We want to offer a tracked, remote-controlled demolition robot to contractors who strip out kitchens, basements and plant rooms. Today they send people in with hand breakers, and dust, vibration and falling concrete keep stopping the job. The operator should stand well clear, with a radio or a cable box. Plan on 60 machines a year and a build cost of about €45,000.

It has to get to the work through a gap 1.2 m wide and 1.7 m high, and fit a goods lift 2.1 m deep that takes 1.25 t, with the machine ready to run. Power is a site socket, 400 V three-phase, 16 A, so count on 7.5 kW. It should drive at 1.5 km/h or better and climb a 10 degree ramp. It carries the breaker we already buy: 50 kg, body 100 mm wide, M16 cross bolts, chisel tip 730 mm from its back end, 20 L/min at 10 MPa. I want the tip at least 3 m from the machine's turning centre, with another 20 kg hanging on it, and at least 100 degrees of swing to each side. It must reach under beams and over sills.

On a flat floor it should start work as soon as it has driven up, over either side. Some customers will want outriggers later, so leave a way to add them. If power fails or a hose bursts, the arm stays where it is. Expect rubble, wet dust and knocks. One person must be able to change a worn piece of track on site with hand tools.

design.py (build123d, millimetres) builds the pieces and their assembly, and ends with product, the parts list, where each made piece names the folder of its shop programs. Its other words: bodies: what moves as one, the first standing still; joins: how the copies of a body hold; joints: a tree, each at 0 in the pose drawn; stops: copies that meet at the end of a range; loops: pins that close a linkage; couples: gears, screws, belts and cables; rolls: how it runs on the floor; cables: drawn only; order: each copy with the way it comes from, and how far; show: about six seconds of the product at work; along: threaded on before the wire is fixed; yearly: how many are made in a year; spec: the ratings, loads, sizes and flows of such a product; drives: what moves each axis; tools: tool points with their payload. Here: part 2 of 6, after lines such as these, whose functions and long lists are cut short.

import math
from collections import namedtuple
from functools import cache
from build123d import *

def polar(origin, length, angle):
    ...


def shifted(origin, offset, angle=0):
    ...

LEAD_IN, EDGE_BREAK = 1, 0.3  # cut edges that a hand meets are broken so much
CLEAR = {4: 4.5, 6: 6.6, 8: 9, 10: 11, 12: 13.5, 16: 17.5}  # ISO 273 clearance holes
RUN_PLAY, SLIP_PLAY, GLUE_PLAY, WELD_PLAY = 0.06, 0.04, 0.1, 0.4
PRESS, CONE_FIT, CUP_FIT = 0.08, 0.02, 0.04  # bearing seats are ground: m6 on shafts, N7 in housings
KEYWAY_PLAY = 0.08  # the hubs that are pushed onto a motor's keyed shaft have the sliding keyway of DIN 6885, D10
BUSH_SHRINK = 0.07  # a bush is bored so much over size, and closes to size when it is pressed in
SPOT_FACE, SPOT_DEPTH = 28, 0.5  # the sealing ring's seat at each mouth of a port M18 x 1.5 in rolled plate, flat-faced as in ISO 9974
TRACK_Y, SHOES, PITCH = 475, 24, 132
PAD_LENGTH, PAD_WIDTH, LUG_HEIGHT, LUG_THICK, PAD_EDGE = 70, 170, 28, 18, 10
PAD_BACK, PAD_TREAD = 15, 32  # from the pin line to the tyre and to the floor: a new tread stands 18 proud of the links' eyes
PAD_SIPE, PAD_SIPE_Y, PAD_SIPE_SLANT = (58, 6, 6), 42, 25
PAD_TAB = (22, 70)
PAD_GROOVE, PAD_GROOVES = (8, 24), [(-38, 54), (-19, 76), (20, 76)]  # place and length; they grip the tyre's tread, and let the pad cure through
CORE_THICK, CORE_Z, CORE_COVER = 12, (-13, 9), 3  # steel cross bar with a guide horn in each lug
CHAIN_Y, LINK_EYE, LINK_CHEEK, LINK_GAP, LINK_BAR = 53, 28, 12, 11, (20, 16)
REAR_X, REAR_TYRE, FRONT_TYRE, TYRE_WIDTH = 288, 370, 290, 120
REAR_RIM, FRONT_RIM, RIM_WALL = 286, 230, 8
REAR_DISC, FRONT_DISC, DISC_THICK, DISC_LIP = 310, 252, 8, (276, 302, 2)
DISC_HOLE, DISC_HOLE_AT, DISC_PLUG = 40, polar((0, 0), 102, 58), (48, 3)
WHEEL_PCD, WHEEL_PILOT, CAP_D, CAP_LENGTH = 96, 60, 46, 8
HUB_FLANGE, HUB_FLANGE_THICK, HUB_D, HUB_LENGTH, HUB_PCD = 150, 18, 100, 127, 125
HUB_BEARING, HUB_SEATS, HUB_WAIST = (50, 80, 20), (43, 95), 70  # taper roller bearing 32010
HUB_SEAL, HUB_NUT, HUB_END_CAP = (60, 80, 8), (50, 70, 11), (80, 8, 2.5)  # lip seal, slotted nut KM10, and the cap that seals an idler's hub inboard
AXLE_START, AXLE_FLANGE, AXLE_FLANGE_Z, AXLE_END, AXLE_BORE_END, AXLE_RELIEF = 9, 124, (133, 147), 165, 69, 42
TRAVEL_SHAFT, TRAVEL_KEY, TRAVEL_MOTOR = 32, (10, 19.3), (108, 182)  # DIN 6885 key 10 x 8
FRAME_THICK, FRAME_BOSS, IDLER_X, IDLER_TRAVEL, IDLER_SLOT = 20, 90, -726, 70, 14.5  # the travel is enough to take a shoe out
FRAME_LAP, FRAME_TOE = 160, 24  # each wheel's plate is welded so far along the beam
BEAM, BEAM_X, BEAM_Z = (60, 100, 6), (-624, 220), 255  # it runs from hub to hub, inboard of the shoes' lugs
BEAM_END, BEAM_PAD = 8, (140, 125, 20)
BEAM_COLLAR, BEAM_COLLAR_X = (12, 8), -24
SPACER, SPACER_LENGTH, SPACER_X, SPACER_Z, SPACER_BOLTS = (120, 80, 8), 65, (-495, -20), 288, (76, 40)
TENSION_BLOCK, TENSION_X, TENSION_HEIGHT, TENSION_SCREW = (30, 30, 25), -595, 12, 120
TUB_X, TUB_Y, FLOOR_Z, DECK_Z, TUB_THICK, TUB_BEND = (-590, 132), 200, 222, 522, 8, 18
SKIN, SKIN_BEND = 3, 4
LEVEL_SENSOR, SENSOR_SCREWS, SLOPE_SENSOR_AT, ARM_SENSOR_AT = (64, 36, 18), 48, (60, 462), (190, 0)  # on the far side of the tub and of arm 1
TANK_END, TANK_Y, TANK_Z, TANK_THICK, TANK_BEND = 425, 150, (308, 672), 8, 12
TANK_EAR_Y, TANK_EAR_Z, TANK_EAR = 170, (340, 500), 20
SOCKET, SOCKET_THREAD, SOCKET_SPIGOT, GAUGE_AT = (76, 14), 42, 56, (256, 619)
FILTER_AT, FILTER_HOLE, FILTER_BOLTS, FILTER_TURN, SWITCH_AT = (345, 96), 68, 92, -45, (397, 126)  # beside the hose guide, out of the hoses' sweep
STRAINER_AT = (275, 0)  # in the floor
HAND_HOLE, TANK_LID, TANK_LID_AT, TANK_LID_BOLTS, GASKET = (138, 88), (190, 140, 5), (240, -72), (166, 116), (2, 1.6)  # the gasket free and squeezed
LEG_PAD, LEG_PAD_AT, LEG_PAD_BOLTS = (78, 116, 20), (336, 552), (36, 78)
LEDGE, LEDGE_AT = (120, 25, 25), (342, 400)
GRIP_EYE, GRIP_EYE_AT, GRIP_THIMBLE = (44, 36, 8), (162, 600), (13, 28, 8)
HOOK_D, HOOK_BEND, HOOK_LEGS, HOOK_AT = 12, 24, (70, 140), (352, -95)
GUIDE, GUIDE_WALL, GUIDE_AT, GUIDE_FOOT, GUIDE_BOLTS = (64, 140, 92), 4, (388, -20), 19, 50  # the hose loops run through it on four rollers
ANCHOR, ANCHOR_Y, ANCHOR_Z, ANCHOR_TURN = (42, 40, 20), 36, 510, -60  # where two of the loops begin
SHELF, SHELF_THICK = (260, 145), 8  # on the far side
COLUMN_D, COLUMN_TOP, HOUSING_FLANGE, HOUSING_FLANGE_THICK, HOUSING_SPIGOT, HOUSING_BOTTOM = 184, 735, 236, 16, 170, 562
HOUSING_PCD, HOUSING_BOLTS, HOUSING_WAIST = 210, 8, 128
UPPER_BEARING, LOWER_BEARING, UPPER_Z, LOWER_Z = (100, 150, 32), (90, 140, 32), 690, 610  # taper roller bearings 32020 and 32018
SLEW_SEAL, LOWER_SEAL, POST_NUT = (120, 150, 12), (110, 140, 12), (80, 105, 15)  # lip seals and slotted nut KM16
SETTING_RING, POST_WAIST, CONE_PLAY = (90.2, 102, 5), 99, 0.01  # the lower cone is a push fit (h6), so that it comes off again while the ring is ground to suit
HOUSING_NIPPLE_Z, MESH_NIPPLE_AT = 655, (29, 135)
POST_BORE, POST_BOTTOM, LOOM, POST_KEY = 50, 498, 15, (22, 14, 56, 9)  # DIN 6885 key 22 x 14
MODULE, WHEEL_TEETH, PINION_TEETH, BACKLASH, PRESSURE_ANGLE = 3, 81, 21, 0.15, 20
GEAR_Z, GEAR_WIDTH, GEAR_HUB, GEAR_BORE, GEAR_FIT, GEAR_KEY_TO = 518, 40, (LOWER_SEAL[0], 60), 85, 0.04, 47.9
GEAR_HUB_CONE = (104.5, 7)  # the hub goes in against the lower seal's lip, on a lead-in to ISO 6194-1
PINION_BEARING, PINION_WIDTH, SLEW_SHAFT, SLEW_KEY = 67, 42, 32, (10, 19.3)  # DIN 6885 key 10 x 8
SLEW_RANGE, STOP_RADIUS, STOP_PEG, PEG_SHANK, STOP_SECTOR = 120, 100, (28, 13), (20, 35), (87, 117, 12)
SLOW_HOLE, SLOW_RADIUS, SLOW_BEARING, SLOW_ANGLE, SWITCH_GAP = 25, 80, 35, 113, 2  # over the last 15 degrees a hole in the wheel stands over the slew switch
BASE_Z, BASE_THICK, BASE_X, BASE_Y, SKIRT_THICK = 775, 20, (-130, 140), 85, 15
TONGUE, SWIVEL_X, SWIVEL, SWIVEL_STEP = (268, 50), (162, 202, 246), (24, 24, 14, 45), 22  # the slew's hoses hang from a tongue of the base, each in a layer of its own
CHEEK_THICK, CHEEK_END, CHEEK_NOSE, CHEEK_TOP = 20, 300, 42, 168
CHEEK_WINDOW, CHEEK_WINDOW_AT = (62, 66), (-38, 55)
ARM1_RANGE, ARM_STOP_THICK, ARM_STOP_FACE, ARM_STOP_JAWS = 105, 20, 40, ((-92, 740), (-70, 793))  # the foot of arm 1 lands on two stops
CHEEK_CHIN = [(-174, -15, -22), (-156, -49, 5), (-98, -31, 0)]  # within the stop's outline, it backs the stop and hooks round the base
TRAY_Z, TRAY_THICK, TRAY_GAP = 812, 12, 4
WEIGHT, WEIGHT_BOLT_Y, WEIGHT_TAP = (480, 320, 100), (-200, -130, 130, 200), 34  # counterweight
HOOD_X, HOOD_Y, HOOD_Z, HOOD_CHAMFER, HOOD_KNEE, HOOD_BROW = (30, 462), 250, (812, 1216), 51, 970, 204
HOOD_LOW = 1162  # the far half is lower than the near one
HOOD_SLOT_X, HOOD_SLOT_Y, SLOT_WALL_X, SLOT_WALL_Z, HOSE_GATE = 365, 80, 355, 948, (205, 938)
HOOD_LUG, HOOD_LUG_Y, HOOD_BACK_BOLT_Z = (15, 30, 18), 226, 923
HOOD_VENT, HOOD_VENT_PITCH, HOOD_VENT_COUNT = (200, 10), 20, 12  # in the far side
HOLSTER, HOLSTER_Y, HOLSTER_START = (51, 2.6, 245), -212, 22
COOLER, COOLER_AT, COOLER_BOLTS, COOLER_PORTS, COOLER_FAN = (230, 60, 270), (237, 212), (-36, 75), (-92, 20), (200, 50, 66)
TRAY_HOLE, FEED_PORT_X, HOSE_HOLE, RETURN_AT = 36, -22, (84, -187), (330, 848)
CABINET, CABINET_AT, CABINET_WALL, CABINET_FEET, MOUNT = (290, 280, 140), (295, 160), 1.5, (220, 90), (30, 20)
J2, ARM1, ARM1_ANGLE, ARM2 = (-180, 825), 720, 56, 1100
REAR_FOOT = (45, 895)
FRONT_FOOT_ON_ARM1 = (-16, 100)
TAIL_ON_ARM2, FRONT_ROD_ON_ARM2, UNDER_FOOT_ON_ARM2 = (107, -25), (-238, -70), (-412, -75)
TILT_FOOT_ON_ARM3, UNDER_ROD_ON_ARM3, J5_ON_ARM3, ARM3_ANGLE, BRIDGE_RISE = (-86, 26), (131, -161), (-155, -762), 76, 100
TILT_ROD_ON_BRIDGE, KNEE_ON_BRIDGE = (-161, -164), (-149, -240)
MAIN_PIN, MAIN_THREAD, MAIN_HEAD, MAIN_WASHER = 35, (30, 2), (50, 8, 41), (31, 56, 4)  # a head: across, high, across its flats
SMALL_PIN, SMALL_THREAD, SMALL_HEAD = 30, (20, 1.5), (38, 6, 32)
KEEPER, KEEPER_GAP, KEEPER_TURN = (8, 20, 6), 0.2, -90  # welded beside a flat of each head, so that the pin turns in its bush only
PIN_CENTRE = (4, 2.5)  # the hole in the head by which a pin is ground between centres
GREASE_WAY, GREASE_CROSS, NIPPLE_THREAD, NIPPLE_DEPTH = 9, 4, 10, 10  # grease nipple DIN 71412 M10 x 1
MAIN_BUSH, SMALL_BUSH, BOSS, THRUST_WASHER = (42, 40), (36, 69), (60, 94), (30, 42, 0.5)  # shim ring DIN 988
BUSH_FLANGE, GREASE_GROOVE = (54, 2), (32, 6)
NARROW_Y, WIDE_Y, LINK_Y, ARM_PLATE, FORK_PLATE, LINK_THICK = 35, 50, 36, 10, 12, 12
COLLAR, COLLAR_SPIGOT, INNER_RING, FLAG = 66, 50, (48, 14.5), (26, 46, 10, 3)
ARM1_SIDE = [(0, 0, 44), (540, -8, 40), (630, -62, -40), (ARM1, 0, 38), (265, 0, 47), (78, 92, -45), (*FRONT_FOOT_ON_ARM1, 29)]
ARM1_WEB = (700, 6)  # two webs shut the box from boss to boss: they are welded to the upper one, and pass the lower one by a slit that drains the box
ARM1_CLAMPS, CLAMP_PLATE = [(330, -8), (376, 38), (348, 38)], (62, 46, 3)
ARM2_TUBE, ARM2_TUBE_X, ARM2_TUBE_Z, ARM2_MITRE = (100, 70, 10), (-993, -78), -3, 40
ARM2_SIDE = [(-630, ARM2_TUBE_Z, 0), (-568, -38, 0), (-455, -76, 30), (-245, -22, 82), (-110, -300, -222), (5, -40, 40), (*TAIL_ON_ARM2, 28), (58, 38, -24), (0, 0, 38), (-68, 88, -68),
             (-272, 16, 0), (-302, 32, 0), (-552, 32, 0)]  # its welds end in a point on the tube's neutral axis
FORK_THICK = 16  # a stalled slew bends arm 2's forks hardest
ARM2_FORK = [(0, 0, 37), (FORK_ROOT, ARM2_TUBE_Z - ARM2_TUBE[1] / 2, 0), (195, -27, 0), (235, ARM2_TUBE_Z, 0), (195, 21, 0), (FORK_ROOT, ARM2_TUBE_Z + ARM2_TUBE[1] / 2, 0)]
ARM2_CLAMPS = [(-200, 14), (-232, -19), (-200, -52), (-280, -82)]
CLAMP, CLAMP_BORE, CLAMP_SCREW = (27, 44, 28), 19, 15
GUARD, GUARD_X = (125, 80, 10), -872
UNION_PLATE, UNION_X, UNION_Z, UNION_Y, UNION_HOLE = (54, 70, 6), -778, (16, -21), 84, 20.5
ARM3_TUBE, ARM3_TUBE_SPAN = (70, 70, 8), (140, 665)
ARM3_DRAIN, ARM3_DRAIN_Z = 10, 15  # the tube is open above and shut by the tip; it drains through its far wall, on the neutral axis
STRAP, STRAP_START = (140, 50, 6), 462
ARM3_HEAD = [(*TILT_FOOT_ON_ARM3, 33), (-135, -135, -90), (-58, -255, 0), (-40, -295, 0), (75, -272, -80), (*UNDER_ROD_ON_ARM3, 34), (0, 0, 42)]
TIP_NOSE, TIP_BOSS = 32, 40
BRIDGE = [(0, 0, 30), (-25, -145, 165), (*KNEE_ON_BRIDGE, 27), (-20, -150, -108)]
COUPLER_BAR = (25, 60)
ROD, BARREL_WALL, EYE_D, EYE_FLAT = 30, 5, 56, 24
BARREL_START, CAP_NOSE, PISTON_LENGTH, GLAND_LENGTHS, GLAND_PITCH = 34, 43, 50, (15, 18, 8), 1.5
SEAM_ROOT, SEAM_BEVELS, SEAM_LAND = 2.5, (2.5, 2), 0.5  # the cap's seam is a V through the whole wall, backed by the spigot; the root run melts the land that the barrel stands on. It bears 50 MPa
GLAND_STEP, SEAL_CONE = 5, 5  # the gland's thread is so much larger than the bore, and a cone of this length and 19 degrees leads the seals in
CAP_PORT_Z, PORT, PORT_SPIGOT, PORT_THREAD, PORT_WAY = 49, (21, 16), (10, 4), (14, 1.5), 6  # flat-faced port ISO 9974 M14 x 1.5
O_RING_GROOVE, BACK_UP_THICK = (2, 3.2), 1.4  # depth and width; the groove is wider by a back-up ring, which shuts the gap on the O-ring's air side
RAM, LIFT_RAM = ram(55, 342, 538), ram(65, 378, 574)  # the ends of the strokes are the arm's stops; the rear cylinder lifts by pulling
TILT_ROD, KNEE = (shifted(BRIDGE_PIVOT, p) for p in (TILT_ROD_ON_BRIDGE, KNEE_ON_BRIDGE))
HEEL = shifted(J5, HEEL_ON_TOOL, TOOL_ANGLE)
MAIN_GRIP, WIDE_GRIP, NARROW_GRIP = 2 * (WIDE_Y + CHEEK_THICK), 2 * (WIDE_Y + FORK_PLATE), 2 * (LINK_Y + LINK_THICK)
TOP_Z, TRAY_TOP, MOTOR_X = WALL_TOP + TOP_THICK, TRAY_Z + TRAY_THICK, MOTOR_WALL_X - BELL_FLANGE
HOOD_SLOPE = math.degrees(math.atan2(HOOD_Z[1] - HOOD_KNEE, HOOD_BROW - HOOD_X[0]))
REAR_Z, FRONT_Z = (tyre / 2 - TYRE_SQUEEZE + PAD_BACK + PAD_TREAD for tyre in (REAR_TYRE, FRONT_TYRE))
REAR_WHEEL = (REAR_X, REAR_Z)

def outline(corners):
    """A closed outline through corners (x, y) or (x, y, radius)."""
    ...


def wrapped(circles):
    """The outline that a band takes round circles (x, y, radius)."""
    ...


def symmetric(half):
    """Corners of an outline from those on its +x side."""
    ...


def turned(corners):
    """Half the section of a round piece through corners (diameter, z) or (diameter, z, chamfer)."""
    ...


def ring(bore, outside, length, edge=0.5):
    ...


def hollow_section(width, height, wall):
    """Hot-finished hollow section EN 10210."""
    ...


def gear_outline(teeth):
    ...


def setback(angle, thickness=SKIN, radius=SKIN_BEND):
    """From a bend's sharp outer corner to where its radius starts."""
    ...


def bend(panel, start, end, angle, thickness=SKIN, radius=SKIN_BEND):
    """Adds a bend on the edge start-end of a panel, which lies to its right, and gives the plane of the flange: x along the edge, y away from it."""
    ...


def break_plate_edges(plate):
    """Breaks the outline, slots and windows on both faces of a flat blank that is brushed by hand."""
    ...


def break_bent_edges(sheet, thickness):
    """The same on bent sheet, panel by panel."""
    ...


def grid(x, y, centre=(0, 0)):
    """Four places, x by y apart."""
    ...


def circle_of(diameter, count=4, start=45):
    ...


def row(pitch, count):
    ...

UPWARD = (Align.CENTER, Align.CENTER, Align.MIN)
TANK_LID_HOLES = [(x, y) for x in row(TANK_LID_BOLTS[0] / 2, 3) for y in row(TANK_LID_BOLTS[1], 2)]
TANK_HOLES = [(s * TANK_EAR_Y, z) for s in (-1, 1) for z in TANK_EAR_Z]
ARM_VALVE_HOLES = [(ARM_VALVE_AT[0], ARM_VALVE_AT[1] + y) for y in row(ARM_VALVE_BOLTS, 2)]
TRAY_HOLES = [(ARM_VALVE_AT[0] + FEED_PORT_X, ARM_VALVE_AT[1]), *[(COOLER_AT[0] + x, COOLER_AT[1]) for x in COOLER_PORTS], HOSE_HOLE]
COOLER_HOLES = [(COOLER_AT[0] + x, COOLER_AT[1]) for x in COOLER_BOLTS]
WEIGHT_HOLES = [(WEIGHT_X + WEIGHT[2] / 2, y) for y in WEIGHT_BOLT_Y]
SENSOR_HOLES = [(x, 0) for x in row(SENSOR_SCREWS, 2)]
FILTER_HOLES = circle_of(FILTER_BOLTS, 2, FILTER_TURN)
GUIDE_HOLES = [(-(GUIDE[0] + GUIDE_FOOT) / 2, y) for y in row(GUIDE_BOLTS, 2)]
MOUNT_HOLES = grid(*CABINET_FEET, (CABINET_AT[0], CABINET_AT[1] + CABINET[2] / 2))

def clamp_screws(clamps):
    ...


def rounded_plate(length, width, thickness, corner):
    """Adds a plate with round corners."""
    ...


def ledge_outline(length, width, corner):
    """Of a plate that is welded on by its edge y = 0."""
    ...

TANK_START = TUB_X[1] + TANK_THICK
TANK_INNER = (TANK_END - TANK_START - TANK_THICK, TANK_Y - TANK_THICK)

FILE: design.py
def make_tank_front(as_cut=False):
    side = [(TANK_Y, TANK_Z[0])]
    for z in TANK_EAR_Z:
        side += [(TANK_Y, z - TANK_EAR, 4), (TANK_EAR_Y + TANK_EAR, z - TANK_EAR, 12), (TANK_EAR_Y + TANK_EAR, z + TANK_EAR, 12), (TANK_Y, z + TANK_EAR, 4)]
    with BuildPart() as front:
        extrude(outline(symmetric(side + [(TANK_Y, TANK_Z[1] - TANK_THICK)])), TANK_THICK)
        with Locations(*TANK_HOLES):
            Hole(CLEAR[12] / 2)
        if not as_cut:
            break_plate_edges(front)
    return front.part


def make_tank_floor():
    length, half = TANK_INNER
    with BuildPart() as floor:
        extrude(outline([(0, -half), (length, -half, TANK_BEND), (length, half, TANK_BEND), (0, half)]), TANK_THICK)
        with Locations((length / 2, half / 2)):
            Hole(PORT_THREAD[0] / 2)
        with Locations((STRAINER_AT[0] - TANK_START, STRAINER_AT[1])):
            Hole((SOCKET_SPIGOT + WELD_PLAY) / 2)
    return floor.part


def make_tank_top(as_cut=False):
    corner = TANK_BEND + TANK_THICK
    with BuildPart() as top:
        extrude(outline([(TUB_X[1], -TANK_Y), (TANK_END, -TANK_Y, corner), (TANK_END, TANK_Y, corner), (TUB_X[1], TANK_Y)]), TANK_THICK)
        with Locations(GUIDE_AT), Locations(*GUIDE_HOLES):
            Hole(4)
        with Locations(FILTER_AT):
            Hole(FILTER_HOLE / 2)
            with Locations(*FILTER_HOLES):
                Hole(4)
        with Locations(SWITCH_AT):
            Hole(10)
        with BuildSketch(), Locations(TANK_LID_AT):
            RectangleRounded(*HAND_HOLE, 20)
        extrude(amount=TANK_THICK, mode=Mode.SUBTRACT)
        with Locations(TANK_LID_AT), Locations(*TANK_LID_HOLES):
            Hole(3)
        if not as_cut:
            break_plate_edges(top)
    return top.part


def make_tank_lid():
    with BuildPart() as lid:
        rounded_plate(*TANK_LID, 12)
        with Locations(*TANK_LID_HOLES):
            Hole(CLEAR[6] / 2)
    return lid.part


def make_lid_gasket():
    with BuildPart() as gasket:
        with BuildSketch():
            RectangleRounded(*TANK_LID[:2], 12)
            RectangleRounded(*HAND_HOLE, 20, mode=Mode.SUBTRACT)
        extrude(amount=GASKET[0])
        with Locations(*TANK_LID_HOLES):
            Hole(CLEAR[6] / 2)
    return gasket.part


def make_shelf():
    with BuildPart() as shelf:
        extrude(ledge_outline(*SHELF, 16), SHELF_THICK)
        with Locations(*[(x - CABINET_AT[0], y - TANK_Y) for x, y in MOUNT_HOLES]):
            Hole(4)
    return shelf.part


def through_port(thick):
    """Cuts a port through a plate, from its middle plane, with a spot face on each side."""
    with Locations(*[Plane((0, 0, side * thick / 2), z_dir=(0, 0, side)) for side in (-1, 1)]):
        Hole(SPOT_FACE / 2, SPOT_DEPTH)
    Hole(BREAKER_PORT / 2)


def make_hose_anchor():
    """A banjo screws into each end of its hole."""
    reach, height, thick = ANCHOR
    with BuildPart() as anchor:
        extrude(outline([(0, -height / 2), (reach, -height / 2, 12), (reach, height / 2, 12), (0, height / 2)]), thick / 2, both=True)
        with Locations((reach - height / 2, 0)):
            through_port(thick)
    return anchor.part


def make_tank_socket():
    outside, height = SOCKET
    with BuildPart() as socket:
        revolve(turned([(SOCKET_THREAD, -TANK_THICK, LEAD_IN), (SOCKET_SPIGOT, -TANK_THICK, LEAD_IN), (SOCKET_SPIGOT, 0), (outside, 0), (outside, height, 3), (SOCKET_THREAD, height, LEAD_IN)]))
    return socket.part


def make_leg_pad():
    with BuildPart() as pad:
        with BuildSketch():
            RectangleRounded(*LEG_PAD[:2], 8)
        extrude(amount=LEG_PAD[2])
        with Locations(*grid(*LEG_PAD_BOLTS)):
            Hole(8)
    return pad.part


def make_ledge():
    with BuildPart() as ledge:
        Box(*LEDGE, align=UPWARD)
    return ledge.part


def make_grip_eye():
    length, width, thick = GRIP_EYE
    with BuildPart() as eye:
        extrude(ledge_outline(length, width, 16), thick)
        with Locations((0, width / 2)):
            Hole(CLEAR[12] / 2)
    return eye.part


def make_cable_hook():
    with BuildPart() as hook:
        with BuildLine() as path:
            FilletPolyline((0, 0), (0, -HOOK_LEGS[0]), (HOOK_LEGS[1], -HOOK_LEGS[0]), radius=HOOK_BEND)
        with BuildSketch(Plane.XZ):
            Circle(HOOK_D / 2)
        sweep(path=path.line)
    return hook.part


# Track frames, hubs, wheels and shoes
def make_frame_spacer():
    with BuildPart() as spacer:
        extrude(hollow_section(*SPACER), SPACER_LENGTH)
    return spacer.part


def make_track_plate(as_cut=False):
    with BuildPart() as plate:
        extrude(wrapped([(BEAM_X[1] - FRAME_LAP + FRAME_TOE, BEAM_Z, FRAME_TOE), (*REAR_WHEEL, FRAME_BOSS)]), FRAME_THICK)
        with Locations(REAR_WHEEL):
            Hole(HUB_BEARING[1] / 2 + 0.25)
            with Locations(*circle_of(HUB_PCD)):
                Hole(CLEAR[12] / 2)
        if not as_cut:
            break_plate_edges(plate)
    return plate.part


def make_idler_plate(as_cut=False):
    bolts, nose = HUB_PCD / math.sqrt(2), IDLER_X - IDLER_TRAVEL / 2
    shape = [(nose, FRONT_Z, FRAME_BOSS), (TENSION_X, FRONT_Z - 40, 30), (BEAM_X[0] + FRAME_LAP - FRAME_TOE, BEAM_Z, FRAME_TOE), (BEAM_X[0] - BEAM_END, BEAM_Z, BEAM[1] / 2)]
    with BuildPart() as plate:
        extrude(wrapped(shape), FRAME_THICK)
        with BuildSketch(), Locations((IDLER_X, FRONT_Z)), GridLocations(0, bolts, 1, 2):
            SlotCenterToCenter(bolts + IDLER_TRAVEL, IDLER_SLOT)
        extrude(amount=FRAME_THICK, mode=Mode.SUBTRACT)
        if not as_cut:
            break_plate_edges(plate)
    return plate.part


def make_track_beam():
    with BuildPart() as beam:
        extrude(hollow_section(*BEAM), BEAM_X[1] - BEAM_X[0])
    return beam.part


def make_beam_end():
    """It shuts the beam, and is welded to the wheel's plate too. A fifth shuts the tube of arm 2 between its forks."""
    with BuildPart() as end:
        Box(*BEAM[:2], BEAM_END, align=UPWARD)
    return end.part


def make_beam_pad():
    """The frame bolts screw into it."""
    with BuildPart() as pad:
        extrude(ledge_outline(*BEAM_PAD[:2], 10), BEAM_PAD[2])
        with Locations(*grid(*SPACER_BOLTS, (0, SPACER_Z - BEAM_Z + BEAM[1] / 2))):
            Hole(8)
    return pad.part


def make_beam_collar():
    (width, height, wall), (rim_width, thick) = BEAM, BEAM_COLLAR
    with BuildPart() as collar:
        with BuildSketch():
            add(ledge_outline(height + 2 * rim_width, width + rim_width, 6))
            add(ledge_outline(height, width, 1.5 * wall), mode=Mode.SUBTRACT)
        extrude(amount=thick)
    return collar.part


def make_tension_block():
    with BuildPart() as block:
        Box(*TENSION_BLOCK, align=UPWARD)
        with Locations(Plane((0, 0, TENSION_HEIGHT), z_dir=(1, 0, 0))):
            Hole(6)
    return block.part


def make_hub_housing():
    seat, (inner, outer) = HUB_BEARING[1] - CUP_FIT, HUB_SEATS
    with BuildPart() as housing:
        revolve(turned([(seat, 0, LEAD_IN), (HUB_FLANGE, 0, LEAD_IN), (HUB_FLANGE, HUB_FLANGE_THICK, LEAD_IN), (HUB_D, HUB_FLANGE_THICK, 2), (HUB_D, HUB_LENGTH, LEAD_IN),
                        (seat, HUB_LENGTH, LEAD_IN), (seat, outer), (HUB_WAIST, outer), (HUB_WAIST, inner), (seat, inner)]))
        with Locations(*circle_of(HUB_PCD)):
            Hole(6)
    return housing.part


AXLE_THREAD_END = HUB_SEATS[0] - HUB_BEARING[2] + 2


def make_axle():
    journal, shoulder, (back, face) = HUB_BEARING[0] + CONE_FIT, HUB_SEATS[1] + HUB_BEARING[2], AXLE_FLANGE_Z
    pilot, relief = WHEEL_PILOT - 0.2, HUB_NUT[0] - 2.4
    with BuildPart() as axle:
        revolve(turned([(TRAVEL_SHAFT, AXLE_START, LEAD_IN), (HUB_NUT[0], AXLE_START, LEAD_IN), (HUB_NUT[0], AXLE_THREAD_END - 3), (relief, AXLE_THREAD_END - 3), (relief, AXLE_THREAD_END), (journal, AXLE_THREAD_END),
                        (journal, shoulder), (HUB_SEAL[0], shoulder, LEAD_IN), (HUB_SEAL[0], back), (AXLE_FLANGE, back, LEAD_IN), (AXLE_FLANGE, face, LEAD_IN), (pilot, face), (pilot, AXLE_END, 2),
                        (CAP_D, AXLE_END, LEAD_IN), (CAP_D, AXLE_END - CAP_LENGTH - 2), (AXLE_RELIEF, AXLE_END - CAP_LENGTH - 2), (AXLE_RELIEF, AXLE_BORE_END), (TRAVEL_SHAFT, AXLE_BORE_END)]))
        with Locations((0, 0, AXLE_START)):
            Box(TRAVEL_KEY[1], TRAVEL_KEY[0] + KEYWAY_PLAY, AXLE_BORE_END - AXLE_START, align=(Align.MIN, Align.CENTER, Align.MIN), mode=Mode.SUBTRACT)
        with Locations(*circle_of(WHEEL_PCD)):
            Hole(6)
    return axle.part


def make_hub_cap():
    with BuildPart() as plug:
        revolve(turned([(0, 0), (CAP_D + PRESS, 0, LEAD_IN), (CAP_D + PRESS, CAP_LENGTH, 2), (0, CAP_LENGTH)]))
    return plug.part


def make_idler_cap():
    """Its nipple greases both bearings through the hollow axle."""
    with BuildPart() as plug:
        add(make_hub_cap())
        Hole(NIPPLE_THREAD / 2)
    return plug.part


def rim(diameter):
    with BuildPart() as part:
        revolve(ring(diameter - 2 * RIM_WALL, diameter - GLUE_PLAY, TYRE_WIDTH, LEAD_IN))
    return part.part


def make_rear_rim():
    return rim(REAR_RIM)


def make_front_rim():
    return rim(FRONT_RIM)


def disc(diameter, *plug_holes):
    with BuildPart() as part:
        Cylinder(diameter / 2, DISC_THICK, align=UPWARD)
        Hole((WHEEL_PILOT + 0.2) / 2)
        with Locations(*circle_of(WHEEL_PCD)):
            Hole(CLEAR[12] / 2)
        for place in plug_holes:
            with Locations(place):
                Hole(DISC_HOLE / 2)
    return part.part


def make_rear_disc(as_cut=False):
    with BuildPart() as part:
        add(disc(REAR_DISC, DISC_HOLE_AT))
        if not as_cut:
            break_plate_edges(part)
    return part.part


def make_front_disc():
    return disc(FRONT_DISC)


def make_disc_lip():
    bore, outside, thick = DISC_LIP
    with BuildPart() as lip:
        Cylinder(outside / 2, thick, align=UPWARD)
        Hole(bore / 2)
    return lip.part


def core_outline():
    """Across the shoe, with a notch for each link."""
    (low, high), outer, inner, tip = CORE_Z, PAD_WIDTH / 2 - CORE_COVER, PAD_WIDTH / 2 - LUG_THICK + CORE_COVER, CORE_COVER - PAD_BACK - LUG_HEIGHT
    (near_side, far_side), floor = (CHAIN_Y + side * LINK_BAR[0] / 2 for side in (-1, 1)), -LINK_BAR[1] / 2
    return outline(symmetric([(inner, low, 3), (inner, tip, 3), (outer, tip, 3), (outer, high, 6), (far_side, high), (far_side, floor), (near_side, floor), (near_side, high)]))


def make_pad_core():
    with BuildPart() as core:
        extrude(core_outline(), CORE_THICK / 2, both=True)
    return core.part


def make_track_pad():
    """Along x, with its tread toward +z; the two chain links, welded into the core, are moulded in."""
    half, edge, tip = PAD_WIDTH / 2, PAD_WIDTH / 2 - LUG_THICK, -PAD_BACK - LUG_HEIGHT
    with BuildPart() as pad:
        section = symmetric([(edge, -PAD_BACK, 3), (edge, tip, 3), (half, tip, 3), (half, PAD_TREAD, PAD_EDGE)])
        extrude(Plane.YZ * outline(section), PAD_LENGTH / 2, both=True)
        tab = [(0, PAD_TAB[1] / 2), (-PAD_LENGTH / 2 - PAD_TAB[0], PAD_TAB[1] / 2, 6), (-PAD_LENGTH / 2 - PAD_TAB[0], -PAD_TAB[1] / 2, 6), (0, -PAD_TAB[1] / 2)]
        extrude(Plane.XY.offset(-PAD_BACK) * outline(tab), PAD_BACK + PAD_TREAD)
        with BuildSketch(Plane.XY.offset(PAD_TREAD)), Locations(*[Location((0, side * PAD_SIPE_Y), side * PAD_SIPE_SLANT) for side in (-1, 1)]):
            SlotOverall(*PAD_SIPE[:2])
        extrude(amount=-PAD_SIPE[2], mode=Mode.SUBTRACT)
        with BuildSketch(Plane.XY.offset(-PAD_BACK)):
            for x, length in PAD_GROOVES:
                with Locations((x, 0)):
                    SlotOverall(length, PAD_GROOVE[0], rotation=90)
        extrude(amount=PAD_GROOVE[1], mode=Mode.SUBTRACT)
        with Locations((0, -CHAIN_Y), (0, CHAIN_Y)):
            Box(PITCH, *LINK_BAR, mode=Mode.SUBTRACT)
        extrude(Plane.YZ * core_outline(), CORE_THICK / 2, both=True, mode=Mode.SUBTRACT)
    return pad.part


# Slew
def make_slew_housing():
    lower, upper, flange_top = LOWER_BEARING[1] - CUP_FIT, UPPER_BEARING[1] - CUP_FIT, HOUSING_FLANGE_THICK
    bottom, top, low_seat, high_seat = (z - TOP_Z for z in (HOUSING_BOTTOM, COLUMN_TOP, LOWER_Z, UPPER_Z))
    spigot = HOUSING_SPIGOT - RUN_PLAY
    with BuildPart() as housing:
        revolve(turned([(lower, bottom, LEAD_IN), (spigot, bottom, 2), (spigot, 0), (HOUSING_FLANGE, 0, LEAD_IN), (HOUSING_FLANGE, flange_top, LEAD_IN), (COLUMN_D, flange_top),
                        (COLUMN_D, top, 2), (upper, top, LEAD_IN), (upper, high_seat), (HOUSING_WAIST, high_seat), (HOUSING_WAIST, low_seat), (lower, low_seat)]))
        with Locations(*circle_of(HOUSING_PCD, HOUSING_BOLTS, 180 / HOUSING_BOLTS)):
            Hole(CLEAR[12] / 2)
        with Locations(Plane((0, COLUMN_D / 2, HOUSING_NIPPLE_Z - TOP_Z), z_dir=(0, 1, 0))):
            Hole(NIPPLE_THREAD / 2, COLUMN_D / 2)
    return housing.part


POST_THREAD_END, KEY_Z = GEAR_Z + 2 - POST_BOTTOM, GEAR_Z + GEAR_HUB[1] / 2 + 1
RING_Z = LOWER_Z - 1  # the lower cone's face
LOWER_JOURNAL, UPPER_JOURNAL = ([z - POST_BOTTOM for z in ends] for ends in ((GEAR_Z + GEAR_HUB[1] + 2, RING_Z + SETTING_RING[2]), (UPPER_Z - 4, UPPER_Z + UPPER_BEARING[2])))


def make_king_post():
    gear, lower, upper, relief, spigot = GEAR_BORE + GEAR_FIT, LOWER_BEARING[0] - CONE_PLAY, UPPER_BEARING[0] + CONE_FIT, POST_NUT[0] - 3, UPPER_BEARING[0]
    (seat, waist), (journal, shoulder), base, top = LOWER_JOURNAL, UPPER_JOURNAL, BASE_Z - BASE_THICK - POST_BOTTOM, BASE_Z - POST_BOTTOM
    with BuildPart() as post:
        revolve(turned([(POST_BORE, 0, 2), (POST_NUT[0], 0, 1.5), (POST_NUT[0], POST_THREAD_END - 4), (relief, POST_THREAD_END - 4), (relief, POST_THREAD_END), (gear, POST_THREAD_END, 0.5), (gear, seat),
                        (lower, seat, LEAD_IN), (lower, waist), (POST_WAIST, waist, 0.5), (POST_WAIST, journal), (upper, journal + 2 * LEAD_IN), (upper, shoulder), (SLEW_SEAL[0], shoulder, LEAD_IN), (SLEW_SEAL[0], base),
                        (spigot, base), (spigot, top, 4), (POST_BORE, top, 2)]))
        for side in (1, -1):
            with BuildSketch(Plane.YZ.offset(side * (GEAR_BORE / 2 - POST_KEY[3]))), Locations((0, KEY_Z - POST_BOTTOM)):
                SlotOverall(POST_KEY[2], POST_KEY[0], rotation=90)
            extrude(amount=side * POST_KEY[1], mode=Mode.SUBTRACT)
    return post.part


def make_setting_ring():
    """Its width sets the slew bearings: the end play is measured with a wider gauge ring before the wheel goes on, and the ring ground for 0.03 of preload.
    The press and the nut then bear on the post's shoulder through hub, cone and ring, and not on the rollers."""
    with BuildPart() as spacer:
        revolve(ring(*SETTING_RING))
    return spacer.part

def make_slew_wheel():
    with BuildPart() as wheel:
        extrude(gear_outline(WHEEL_TEETH), GEAR_WIDTH)
        revolve(turned([(0, 0), (GEAR_HUB[0], 0), (GEAR_HUB[0], GEAR_HUB[1] - GEAR_HUB_CONE[1]), (GEAR_HUB_CONE[0], GEAR_HUB[1]), (0, GEAR_HUB[1])]))
        revolve(turned([(0, 0), (GEAR_BORE + 2 * LEAD_IN, 0), (GEAR_BORE, LEAD_IN), (GEAR_BORE, GEAR_HUB[1] - LEAD_IN), (GEAR_BORE + 2 * LEAD_IN, GEAR_HUB[1]), (0, GEAR_HUB[1])]), mode=Mode.SUBTRACT)
        Box(2 * GEAR_KEY_TO, POST_KEY[0], GEAR_HUB[1], align=UPWARD, mode=Mode.SUBTRACT)
        with Locations((-STOP_RADIUS, 0)):
            Hole(PEG_SHANK[0] / 2)
        with Locations(*[polar((0, 0), SLOW_RADIUS, SLOW_BEARING + side * SLOW_ANGLE) for side in (-1, 1)]):
            Hole(SLOW_HOLE / 2)
    return wheel.part


def make_stop_peg():
    shank = PEG_SHANK[0] + PRESS / 2
    with BuildPart() as peg:
        revolve(turned([(0, -PEG_SHANK[1]), (shank, -PEG_SHANK[1], LEAD_IN), (shank, 0), (STOP_PEG[0], 0), (*STOP_PEG, LEAD_IN), (0, STOP_PEG[1])]))
    return peg.part


def make_slew_pinion():
    with BuildPart() as pinion:
        extrude(gear_outline(PINION_TEETH), PINION_WIDTH)
        revolve(turned([(0, 0), (SLEW_SHAFT + 1, 0), (SLEW_SHAFT, 0.5), (SLEW_SHAFT, PINION_WIDTH - 0.5), (SLEW_SHAFT + 1, PINION_WIDTH), (0, PINION_WIDTH)]), mode=Mode.SUBTRACT)
        Box(SLEW_KEY[1], SLEW_KEY[0] + KEYWAY_PLAY, PINION_WIDTH, align=(Align.MIN, Align.CENTER, Align.MIN), mode=Mode.SUBTRACT)
    return pinion.part


# Turret and hood
def make_turret_base(as_cut=False):
    (front, back), (tip, width) = BASE_X, TONGUE
    side = [(front, -BASE_Y, 12), (back, -BASE_Y, 12), (back, -width / 2, 12), (tip, -width / 2, 12)]
    with BuildPart() as base:
        extrude(outline(side + [(x, -y, radius) for x, y, radius in reversed(side)]), BASE_THICK)
        Hole((UPPER_BEARING[0] + WELD_PLAY) / 2)
        with Locations(*[(x, 0, BASE_THICK / 2) for x in SWIVEL_X]):
            through_port(BASE_THICK)
        if not as_cut:
            break_plate_edges(base)
    return base.part


def make_column_skirt():
    with BuildPart() as skirt:
        Cylinder(COLUMN_D / 2, SKIRT_THICK, align=UPWARD)
        Hole(SLEW_SEAL[0] / 2 + 12)
    return skirt.part


def make_turret_cheek(as_cut=False):
    pivot, foot, tray = shifted(J2, (0, -BASE_Z)), shifted(REAR_FOOT, (0, -BASE_Z)), TRAY_Z - BASE_Z
    heel, under = BASE_X[1] - 8, tray - 10  # behind its heel the pipes pass under it
    slot = [(CHEEK_CHIN[-1][0], -BASE_THICK, 0), (BASE_X[0], -BASE_THICK, 0), (BASE_X[0], 0, 0)]
    with BuildPart() as cheek:
        extrude(wrapped([(*pivot, CHEEK_NOSE), *CHEEK_CHIN, *slot, (heel, 0, 0), (heel + 16, under - 16, -16), (CHEEK_END, under, 0), (CHEEK_END - 20, tray + 20, 20), (foot[0], CHEEK_TOP - 60, 60)]), CHEEK_THICK)
        with BuildSketch(), Locations(CHEEK_WINDOW_AT):
            RectangleRounded(*CHEEK_WINDOW, 22)
        extrude(amount=CHEEK_THICK, mode=Mode.SUBTRACT)
        with Locations(pivot):
            Hole(MAIN_PIN / 2)
        with Locations(foot):
            Hole(SMALL_PIN / 2)
        if not as_cut:
            break_plate_edges(cheek)
    return cheek.part


def make_arm_stop():
    """It grips the front edge of the base. Its face is the back of arm 1's foot at the end of the range."""
    (_, _, heel), (*_, toe), lug = ARM1_SIDE[0], ARM1_SIDE[-1], shifted(J2, FRONT_FOOT_ON_ARM1, ARM1_ANGLE + ARM1_RANGE)
    normal = math.degrees(math.atan2(lug[1] - J2[1], lug[0] - J2[0]) + math.acos((heel - toe) / math.dist(J2, lug)))
    low, (lower, upper), edge, under = polar(lug, toe, normal), ARM_STOP_JAWS, BASE_X[0], BASE_Z - BASE_THICK
    with BuildPart() as stop:
        extrude(outline([(*polar(low, 4, normal - 90), 3), (*lower, 4), (lower[0], under), (edge, under), (edge, BASE_Z), (upper[0], BASE_Z), (*upper, 6), (edge - 6, upper[1], 6),
                         polar(low, ARM_STOP_FACE, normal + 90)]), ARM_STOP_THICK)
    return stop.part


def make_tray():
    front, back, side, notch = HOOD_X[0] + TRAY_GAP, HOOD_X[1] - TRAY_GAP, HOOD_Y - TRAY_GAP, MAIN_GRIP / 2
    with BuildPart() as tray:
        extrude(outline([(front, -side, 4), (back, -side, 4), (back, side, 4), (front, side, 4), (front, notch), (CHEEK_END, notch), (CHEEK_END, -notch), (front, -notch)]), TRAY_THICK)
        with Locations(*ARM_VALVE_HOLES):
            Hole(CLEAR[10] / 2)
        with Locations(*COOLER_HOLES):
            Hole(CLEAR[8] / 2)
        with Locations(*TRAY_HOLES):
            Hole(TRAY_HOLE / 2)
        with Locations(*WEIGHT_HOLES):
            Hole(CLEAR[16] / 2)
    return tray.part


def make_counterweight():
    """Tapped from below for its bolts, from above for a lifting eye, and from behind for the hood."""
    width, height, thick = WEIGHT
    with BuildPart() as weight:
        extrude(ledge_outline(width, height, 20), thick)
        with Locations(*[Plane((y, 0, thick / 2), z_dir=(0, -1, 0)) for y in WEIGHT_BOLT_Y], Plane((0, height, thick / 2), z_dir=(0, 1, 0))):
            Hole(8, WEIGHT_TAP)
        with Locations(*[(side * HOOD_LUG_Y, HOOD_BACK_BOLT_Z - TRAY_TOP, thick) for side in (-1, 1)]):
            Hole(4, 20)
    return weight.part


def make_hood_lug():
    with BuildPart() as lug:
        Box(HOOD_LUG[1], HOOD_LUG[2], HOOD_LUG[0], align=UPWARD)
        Hole(4)
    return lug.part


def hood_front_x(z):
    """Where the sloping front lies at a height."""
    return HOOD_X[0] + (z - HOOD_KNEE) / math.tan(math.radians(HOOD_SLOPE))


def make_hood_near(as_cut=False):
    """Lies on its top."""
    back, end, eaves = setback(45), HOOD_X[1], HOOD_Z[1] - HOOD_CHAMFER
    top_y, slant, skirt = HOOD_Y - HOOD_CHAMFER - back, HOOD_CHAMFER * math.sqrt(2) - 2 * back, eaves - HOOD_Z[0] - back
    brow, low, length = end - HOOD_BROW, end - hood_front_x(eaves), end - HOOD_X[0]
    with BuildPart() as shell:
        extrude(outline([(HOOD_BROW, HOOD_SLOT_Y), (end, HOOD_SLOT_Y), (end, top_y), (HOOD_BROW, top_y)]), SKIN)
        panel = bend(Plane.XY, (HOOD_BROW, top_y), (end, top_y), 45)
        extrude(panel * outline([(0, 0), (brow, 0), (brow, slant), (brow - low, slant)]), SKIN)
        panel = bend(panel, (brow - low, slant), (brow, slant), 45)
        extrude(panel * outline([(0, 0), (low, 0), (low, skirt), (low - length, skirt), (low - length, eaves - back - HOOD_KNEE)]), SKIN)
        if not as_cut:
            break_bent_edges(shell, SKIN)
    return shell.part


def make_hood_far(as_cut=False):
    """Lies on its top, which bridges the slot behind the rear cylinder."""
    back, end = setback(90), HOOD_X[1]
    top_y, brow, skirt = HOOD_Y - back, hood_front_x(HOOD_LOW - back), HOOD_LOW - HOOD_Z[0] - back
    with BuildPart() as shell:
        extrude(outline([(brow, -top_y), (end, -top_y), (end, HOOD_SLOT_Y), (HOOD_SLOT_X, HOOD_SLOT_Y), (HOOD_SLOT_X, -HOOD_SLOT_Y), (brow, -HOOD_SLOT_Y)]), SKIN)
        panel = bend(Plane.XY, (end, -top_y), (brow, -top_y), 90)
        extrude(panel * outline([(0, 0), (end - brow, 0), (end - HOOD_X[0], HOOD_LOW - back - HOOD_KNEE), (end - HOOD_X[0], skirt), (0, skirt)]), SKIN)
        with BuildSketch(panel), Locations((end - COOLER_AT[0], HOOD_LOW - back - TRAY_TOP - COOLER[2] / 2)), GridLocations(0, HOOD_VENT_PITCH, 1, HOOD_VENT_COUNT):
            SlotOverall(*HOOD_VENT)
        extrude(amount=SKIN, mode=Mode.SUBTRACT)
        if not as_cut:
            break_bent_edges(shell, SKIN)
    return shell.part


HOOD_SCREW_Z = TRAY_TOP + HOOD_LUG[2] / 2
HOOD_SIDE, HOOD_TOPS, HOOD_CUT = HOOD_Y - SKIN, (HOOD_Z[1] - SKIN, HOOD_LOW - SKIN), HOOD_CHAMFER - SKIN * (2 - math.sqrt(2))  # inside the shells


def make_hood_back(as_cut=False):
    side, (top, low) = HOOD_SIDE, HOOD_TOPS
    with BuildPart() as plate:
        extrude(outline([(side, HOOD_Z[0]), (side, low, SKIN_BEND), (-HOOD_SLOT_Y, low), (-HOOD_SLOT_Y, top), (HOOD_CUT - side, top, SKIN_BEND), (-side, top - HOOD_CUT, SKIN_BEND), (-side, HOOD_Z[0])]), SKIN)
        with Locations((-HOOD_LUG_Y, HOOD_BACK_BOLT_Z), (HOOD_LUG_Y, HOOD_BACK_BOLT_Z)):
            Hole(CLEAR[8] / 2)
        if not as_cut:
            break_plate_edges(plate)
    return plate.part


def hood_front(top, cut, as_cut, mirrored=False):
    """One half of the hood's front, face down, with x across the machine."""
    angle, rise = 90 - HOOD_SLOPE, math.sin(math.radians(HOOD_SLOPE))
    knee, width = HOOD_KNEE - setback(angle), HOOD_SIDE - HOOD_SLOT_Y
    eaves, brow = ((z - HOOD_KNEE) / rise - setback(angle) for z in (top - cut, top))
    with BuildPart() as front:
        extrude(outline([(HOSE_GATE[0], HOOD_Z[0]), (HOOD_SIDE, HOOD_Z[0]), (HOOD_SIDE, knee), (HOOD_SLOT_Y, knee), (HOOD_SLOT_Y, HOSE_GATE[1]), (*HOSE_GATE, 20)]), SKIN)
        slope = bend(Plane.XY, (HOOD_SLOT_Y, knee), (HOOD_SIDE, knee), angle)
        extrude(slope * outline([(0, 0), (width, 0), (width, eaves), (width - cut, brow), (0, brow)]), SKIN)
        with Locations((HOOD_LUG_Y, HOOD_SCREW_Z)):
            Hole(CLEAR[8] / 2)
        if not as_cut:
            break_bent_edges(front, SKIN)
        if mirrored:
            mirror(about=Plane.YZ, mode=Mode.REPLACE)
    return front.part


def make_hood_front_near(as_cut=False):
    return hood_front(HOOD_TOPS[0], HOOD_CUT + 1, as_cut, mirrored=True)


def make_hood_front_far(as_cut=False):
    return hood_front(HOOD_TOPS[1], SKIN_BEND, as_cut)


def slot_wall(top, *bridge):
    inset, knee = SKIN / math.sin(math.radians(HOOD_SLOPE)), HOOD_KNEE + 4
    with BuildPart() as wall:
        extrude(outline([(hood_front_x(knee) + inset, SLOT_WALL_Z), (SLOT_WALL_X, SLOT_WALL_Z, 20), (SLOT_WALL_X, HOOD_TOPS[1]), *bridge, (hood_front_x(top) + inset, top), (hood_front_x(knee) + inset, knee)]), SKIN)
    return wall.part


def make_slot_wall_near():
    return slot_wall(HOOD_TOPS[0], *[(HOOD_X[1] - SKIN, z) for z in reversed(HOOD_TOPS)])


def make_slot_wall_far():
    return slot_wall(HOOD_TOPS[1])


def make_holster():
    outside, wall, length = HOLSTER
    with BuildPart() as tube:
        Cylinder(outside / 2, length, align=UPWARD)
        Hole(outside / 2 - wall)
    return tube.part


def make_holster_end():
    outside, wall, _ = HOLSTER
    with BuildPart() as end:
        revolve(turned([(6, -18), (26, -18), (40, -14), (48, -8), (outside, -2), (outside, 0), (outside - 2 * wall - WELD_PLAY, 0), (outside - 2 * wall - WELD_PLAY, 5, LEAD_IN), (6, 5)]))
    return end.part


# Arms
def make_main_boss():
    with BuildPart() as boss:
        revolve(ring(MAIN_BUSH[0], *BOSS, LEAD_IN))
    return boss.part


def make_arm_one_side(as_cut=False):
    with BuildPart() as side:
        extrude(wrapped(ARM1_SIDE), ARM_PLATE)
        with Locations((0, 0), (ARM1, 0)):
            Hole((BOSS[0] + WELD_PLAY) / 2)
        with Locations(FRONT_FOOT_ON_ARM1):
            Hole(SMALL_PIN / 2)
        with Locations(*clamp_screws(ARM1_CLAMPS), *[shifted(ARM_SENSOR_AT, p) for p in SENSOR_HOLES]):
            Hole(3)
        if not as_cut:
            break_plate_edges(side)
    return side.part


def make_arm_one_web():
    with BuildPart() as web:
        Box(ARM1_WEB[0], 2 * NARROW_Y, ARM1_WEB[1], align=(Align.MIN, Align.CENTER, Align.MAX))
    return web.part


def make_pin_flag():
    radius, length, tip, thick = FLAG
    with BuildPart() as flag:
        extrude(wrapped([(0, 0, radius), (length, 0, tip)]), thick)
        Hole(SMALL_PIN / 2)
    return flag.part


def make_pin_keeper():
    with BuildPart() as keeper:
        Box(*KEEPER, align=(Align.MIN, Align.CENTER, Align.MAX))
    return keeper.part


def make_clamp_plate():
    with BuildPart() as plate:
        rounded_plate(*CLAMP_PLATE, 3)
        with Locations(*[(x, -CLAMP_SCREW) for x in row(math.dist(*ARM1_CLAMPS[1:]), 2)]):
            Hole(CLEAR[6] / 2)
    return plate.part


def make_arm_two_tube():
    length, half = ARM2_TUBE_X[1] - ARM2_TUBE_X[0], ARM2_TUBE[1]
    with BuildPart() as tube:
        extrude(Plane.YZ * hollow_section(*ARM2_TUBE), length + half)
        split(bisect_by=Plane((length, 0, 0), z_dir=(math.cos(math.radians(ARM2_MITRE)), 0, -math.sin(math.radians(ARM2_MITRE)))), keep=Keep.BOTTOM)
        chamfer(tube.faces().sort_by(Axis.X)[0].edges(), EDGE_BREAK)
    return tube.part


def make_arm_two_side():
    with BuildPart() as side:
        extrude(wrapped(ARM2_SIDE), FORK_PLATE)
        Hole((COLLAR_SPIGOT + WELD_PLAY) / 2)
        with Locations(TAIL_ON_ARM2, FRONT_ROD_ON_ARM2, UNDER_FOOT_ON_ARM2):
            Hole(SMALL_PIN / 2)
        with Locations(*clamp_screws(ARM2_CLAMPS)):
            Hole(3)
    return side.part


def make_arm_two_fork():
    with BuildPart() as fork:
        extrude(wrapped(ARM2_FORK), FORK_THICK)
        Hole((COLLAR_SPIGOT + WELD_PLAY) / 2)
    return fork.part


def collar(plate):
    """A plate and its collar are together as thick as a turret cheek, so that all main pins are alike."""
    top = CHEEK_THICK - plate
    with BuildPart() as part:
        revolve(turned([(MAIN_PIN, -plate, LEAD_IN), (COLLAR_SPIGOT, -plate, LEAD_IN), (COLLAR_SPIGOT, 0), (COLLAR, 0), (COLLAR, top, LEAD_IN), (MAIN_PIN, top, LEAD_IN)]))
    return part.part


def make_collar():
    return collar(FORK_PLATE)


def make_fork_collar():
    return collar(FORK_THICK)


def make_inner_ring():
    with BuildPart() as inner:
        revolve(ring(SMALL_PIN, *INNER_RING))
    return inner.part


def make_guard_pad():
    with BuildPart() as pad:
        with BuildSketch():
            RectangleRounded(*GUARD[:2], 8)
        extrude(amount=GUARD[2])
    return pad.part


def make_union_plate():
    width, height, thick = UNION_PLATE
    with BuildPart() as plate:
        extrude(outline([(0, -height / 2), (width, -height / 2, 14), (width, height / 2, 14), (0, height / 2)]), thick)
        with Locations(*[(UNION_Y - WIDE_Y, z) for z in row(UNION_Z[0] - UNION_Z[1], 2)]):
            Hole(UNION_HOLE / 2)
    return plate.part


def make_arm_three_tube():
    with BuildPart() as tube:
        extrude(hollow_section(*ARM3_TUBE), ARM3_TUBE_SPAN[1] - ARM3_TUBE_SPAN[0])
        with Locations(Plane((0, ARM3_TUBE[1] / 2, ARM3_DRAIN_Z), z_dir=(0, 1, 0))):
            Hole(ARM3_DRAIN / 2, 2 * ARM3_TUBE[2])
    return tube.part


def make_arm_three_strap():
    with BuildPart() as strap:
        rounded_plate(*STRAP, 8)
    return strap.part


def make_head_plate():
    with BuildPart() as plate:
        extrude(wrapped(ARM3_HEAD), ARM_PLATE)
        Hole((BOSS[0] + WELD_PLAY) / 2)
        with Locations(TILT_FOOT_ON_ARM3, UNDER_ROD_ON_ARM3):
            Hole(SMALL_PIN / 2)
    return plate.part


def make_arm_tip():
    end, half = ARM3_TUBE_SPAN[0], ARM3_TUBE[0] / 2
    with BuildPart() as tip:
        extrude(wrapped([(0, 0, TIP_NOSE), (BRIDGE_RISE, 0, TIP_BOSS), (end, -half, 0), (end, half, 0), (BRIDGE_RISE, 0, TIP_BOSS)]), 2 * NARROW_Y)
        with Locations((0, 0), (BRIDGE_RISE, 0)):
            Hole(SMALL_BUSH[0] / 2)
    return tip.part


def make_bridge_link():
    with BuildPart() as link:
        extrude(wrapped(BRIDGE), LINK_THICK)
        with Locations((0, 0), TILT_ROD_ON_BRIDGE, KNEE_ON_BRIDGE):
            Hole(SMALL_PIN / 2)
    return link.part


def make_coupler_bar():
    with BuildPart() as bar:
        Box(*COUPLER_BAR, math.dist(KNEE, HEEL) - 2 * EYE_FLAT, align=UPWARD)
    return bar.part


# Pins and bushes. A pin's head lies under z = 0; it is greased from its threaded end
def pin_end(grip, diameter):
    return grip + (37 if diameter == MAIN_PIN else 26)


def two_flats(across, start, length):
    """Cuts them on both sides of the z axis."""
    with Locations(*[(side * across, 0, start) for side in (-1, 1)]):
        Box(across, 2 * across, length, align=UPWARD, mode=Mode.SUBTRACT)


def pin(diameter, grip, thread, head):
    """The nut seats on the shoulder, so that it can't draw the fork shut."""
    shank, end, floor, centre = diameter - RUN_PLAY, pin_end(grip, diameter), grip / 2 - GREASE_CROSS, PIN_CENTRE[1] - head[1]
    with BuildPart() as part:
        revolve(turned([(0, centre + 0.18 * PIN_CENTRE[0]), (PIN_CENTRE[0], centre), (PIN_CENTRE[0], -head[1]), (head[0], -head[1], LEAD_IN), (head[0], 0), (shank, 0), (shank, grip, 0.5), (thread[0], grip), (thread[0], end, 1.5),
                        (NIPPLE_THREAD, end), (NIPPLE_THREAD, end - NIPPLE_DEPTH), (GREASE_WAY, end - NIPPLE_DEPTH), (GREASE_WAY, floor), (0, floor - 0.18 * GREASE_WAY)]))
        two_flats(head[2], -head[1], head[1])
        with Locations(Plane((0, 0, grip / 2), z_dir=(1, 0, 0))):
            Hole(GREASE_CROSS / 2)
    return part.part


def make_main_pin():
    return pin(MAIN_PIN, MAIN_GRIP, MAIN_THREAD, MAIN_HEAD)


def make_narrow_pin():
    return pin(SMALL_PIN, NARROW_GRIP, SMALL_THREAD, SMALL_HEAD)


def make_wide_pin():
    return pin(SMALL_PIN, WIDE_GRIP, SMALL_THREAD, SMALL_HEAD)


def make_turret_pin():
    return pin(SMALL_PIN, MAIN_GRIP, SMALL_THREAD, SMALL_HEAD)


def make_main_bush():
    """Its flange stops the press and takes the arm's side thrust."""
    bore, outside, length, (flange, thick) = MAIN_PIN + BUSH_SHRINK, MAIN_BUSH[0] + PRESS, MAIN_BUSH[1], BUSH_FLANGE
    with BuildPart() as bush:
        revolve(turned([(bore, 0, 0.5), (outside, 0, 0.5), (outside, length - thick), (flange, length - thick), (flange, length, 0.5), (bore, length, 0.5)]))
    return bush.part


def make_small_bush():
    with BuildPart() as bush:
        revolve(ring(SMALL_PIN + BUSH_SHRINK, SMALL_BUSH[0] + PRESS, SMALL_BUSH[1]))
        with Locations((0, 0, SMALL_BUSH[1] / 2)):
            Cylinder(GREASE_GROOVE[0] / 2, GREASE_GROOVE[1], mode=Mode.SUBTRACT)
    return bush.part


# Cylinders, along z from the foot pin, with the ports toward +x
def make_eye():
    with BuildPart() as eye:
        revolve(ring(SMALL_BUSH[0], EYE_D, SMALL_BUSH[1], LEAD_IN))
        with Locations((EYE_FLAT, 0)):
            Box(EYE_D, EYE_D, SMALL_BUSH[1], align=(Align.MIN, Align.CENTER, Align.MIN), mode=Mode.SUBTRACT)
    return eye.part


def cap(size):
    spigot, nose, neck, land, root = size.bore - 0.2, size.bore - 19, EYE_FLAT + 2, size.bore + 2 * SEAM_LAND, BARREL_START - SEAM_ROOT
    with BuildPart() as part:
        revolve(turned([(0, EYE_FLAT), (44, EYE_FLAT), (44, neck), (size.barrel, neck, 0.5), (size.barrel, root - SEAM_BEVELS[0]), (land, root), (land, BARREL_START),
                        (spigot, BARREL_START), (spigot, CAP_NOSE - 3, LEAD_IN), (nose, CAP_NOSE - 3), (nose, CAP_NOSE), (0, CAP_NOSE)]))
    return part.part


def make_cylinder_cap():
    return cap(RAM)


def make_lift_cap():
    return cap(LIFT_RAM)


def gland_thread(size):
    """Diameter and pitch, and where the thread starts in the barrel."""
    return (size.bore + GLAND_STEP, GLAND_PITCH), size.end - GLAND_LENGTHS[1]


def port_places(size):
    return [Pos(size.barrel / 2, 0, z) * Rot(0, 90, 0) for z in (CAP_PORT_Z, size.gland_z - 7)]


def barrel(size):
    (thread, pitch), thread_z = gland_thread(size)
    with BuildPart() as part:
        revolve(turned([(size.bore, BARREL_START), (size.bore + 2 * SEAM_LAND, BARREL_START), (size.barrel, BARREL_START + SEAM_BEVELS[1]), (size.barrel, size.end, 0.5),
                        (thread, size.end, 0.5), (thread, thread_z), (thread - pitch, thread_z), (size.bore, thread_z - SEAL_CONE)]))
        with Locations(*port_places(size)):
            Hole(PORT_SPIGOT[0] / 2, 3 * BARREL_WALL)
    return part.part


def make_barrel():
    return barrel(RAM)


def make_lift_barrel():
    return barrel(LIFT_RAM)


PORT_DEPTH = 14


def make_port():
    (outside, height), spigot = PORT, PORT_SPIGOT[0] - 0.2
    with BuildPart() as port:
        revolve(turned([(PORT_WAY, -PORT_SPIGOT[1]), (spigot, -PORT_SPIGOT[1], 0.5), (spigot, 0), (outside, 0), (outside, height, 0.5), (PORT_THREAD[0], height), (PORT_THREAD[0], height - PORT_DEPTH), (PORT_WAY, height - PORT_DEPTH)]))
    return port.part


O_RING_Z, ROD_SEAL_Z = 5, 10  # from the gland's inner face; the O-ring and its back-up ring lie in the honed bore, short of the barrel's cone
BACK_UP_Z = O_RING_Z + O_RING_GROOVE[1] / 2
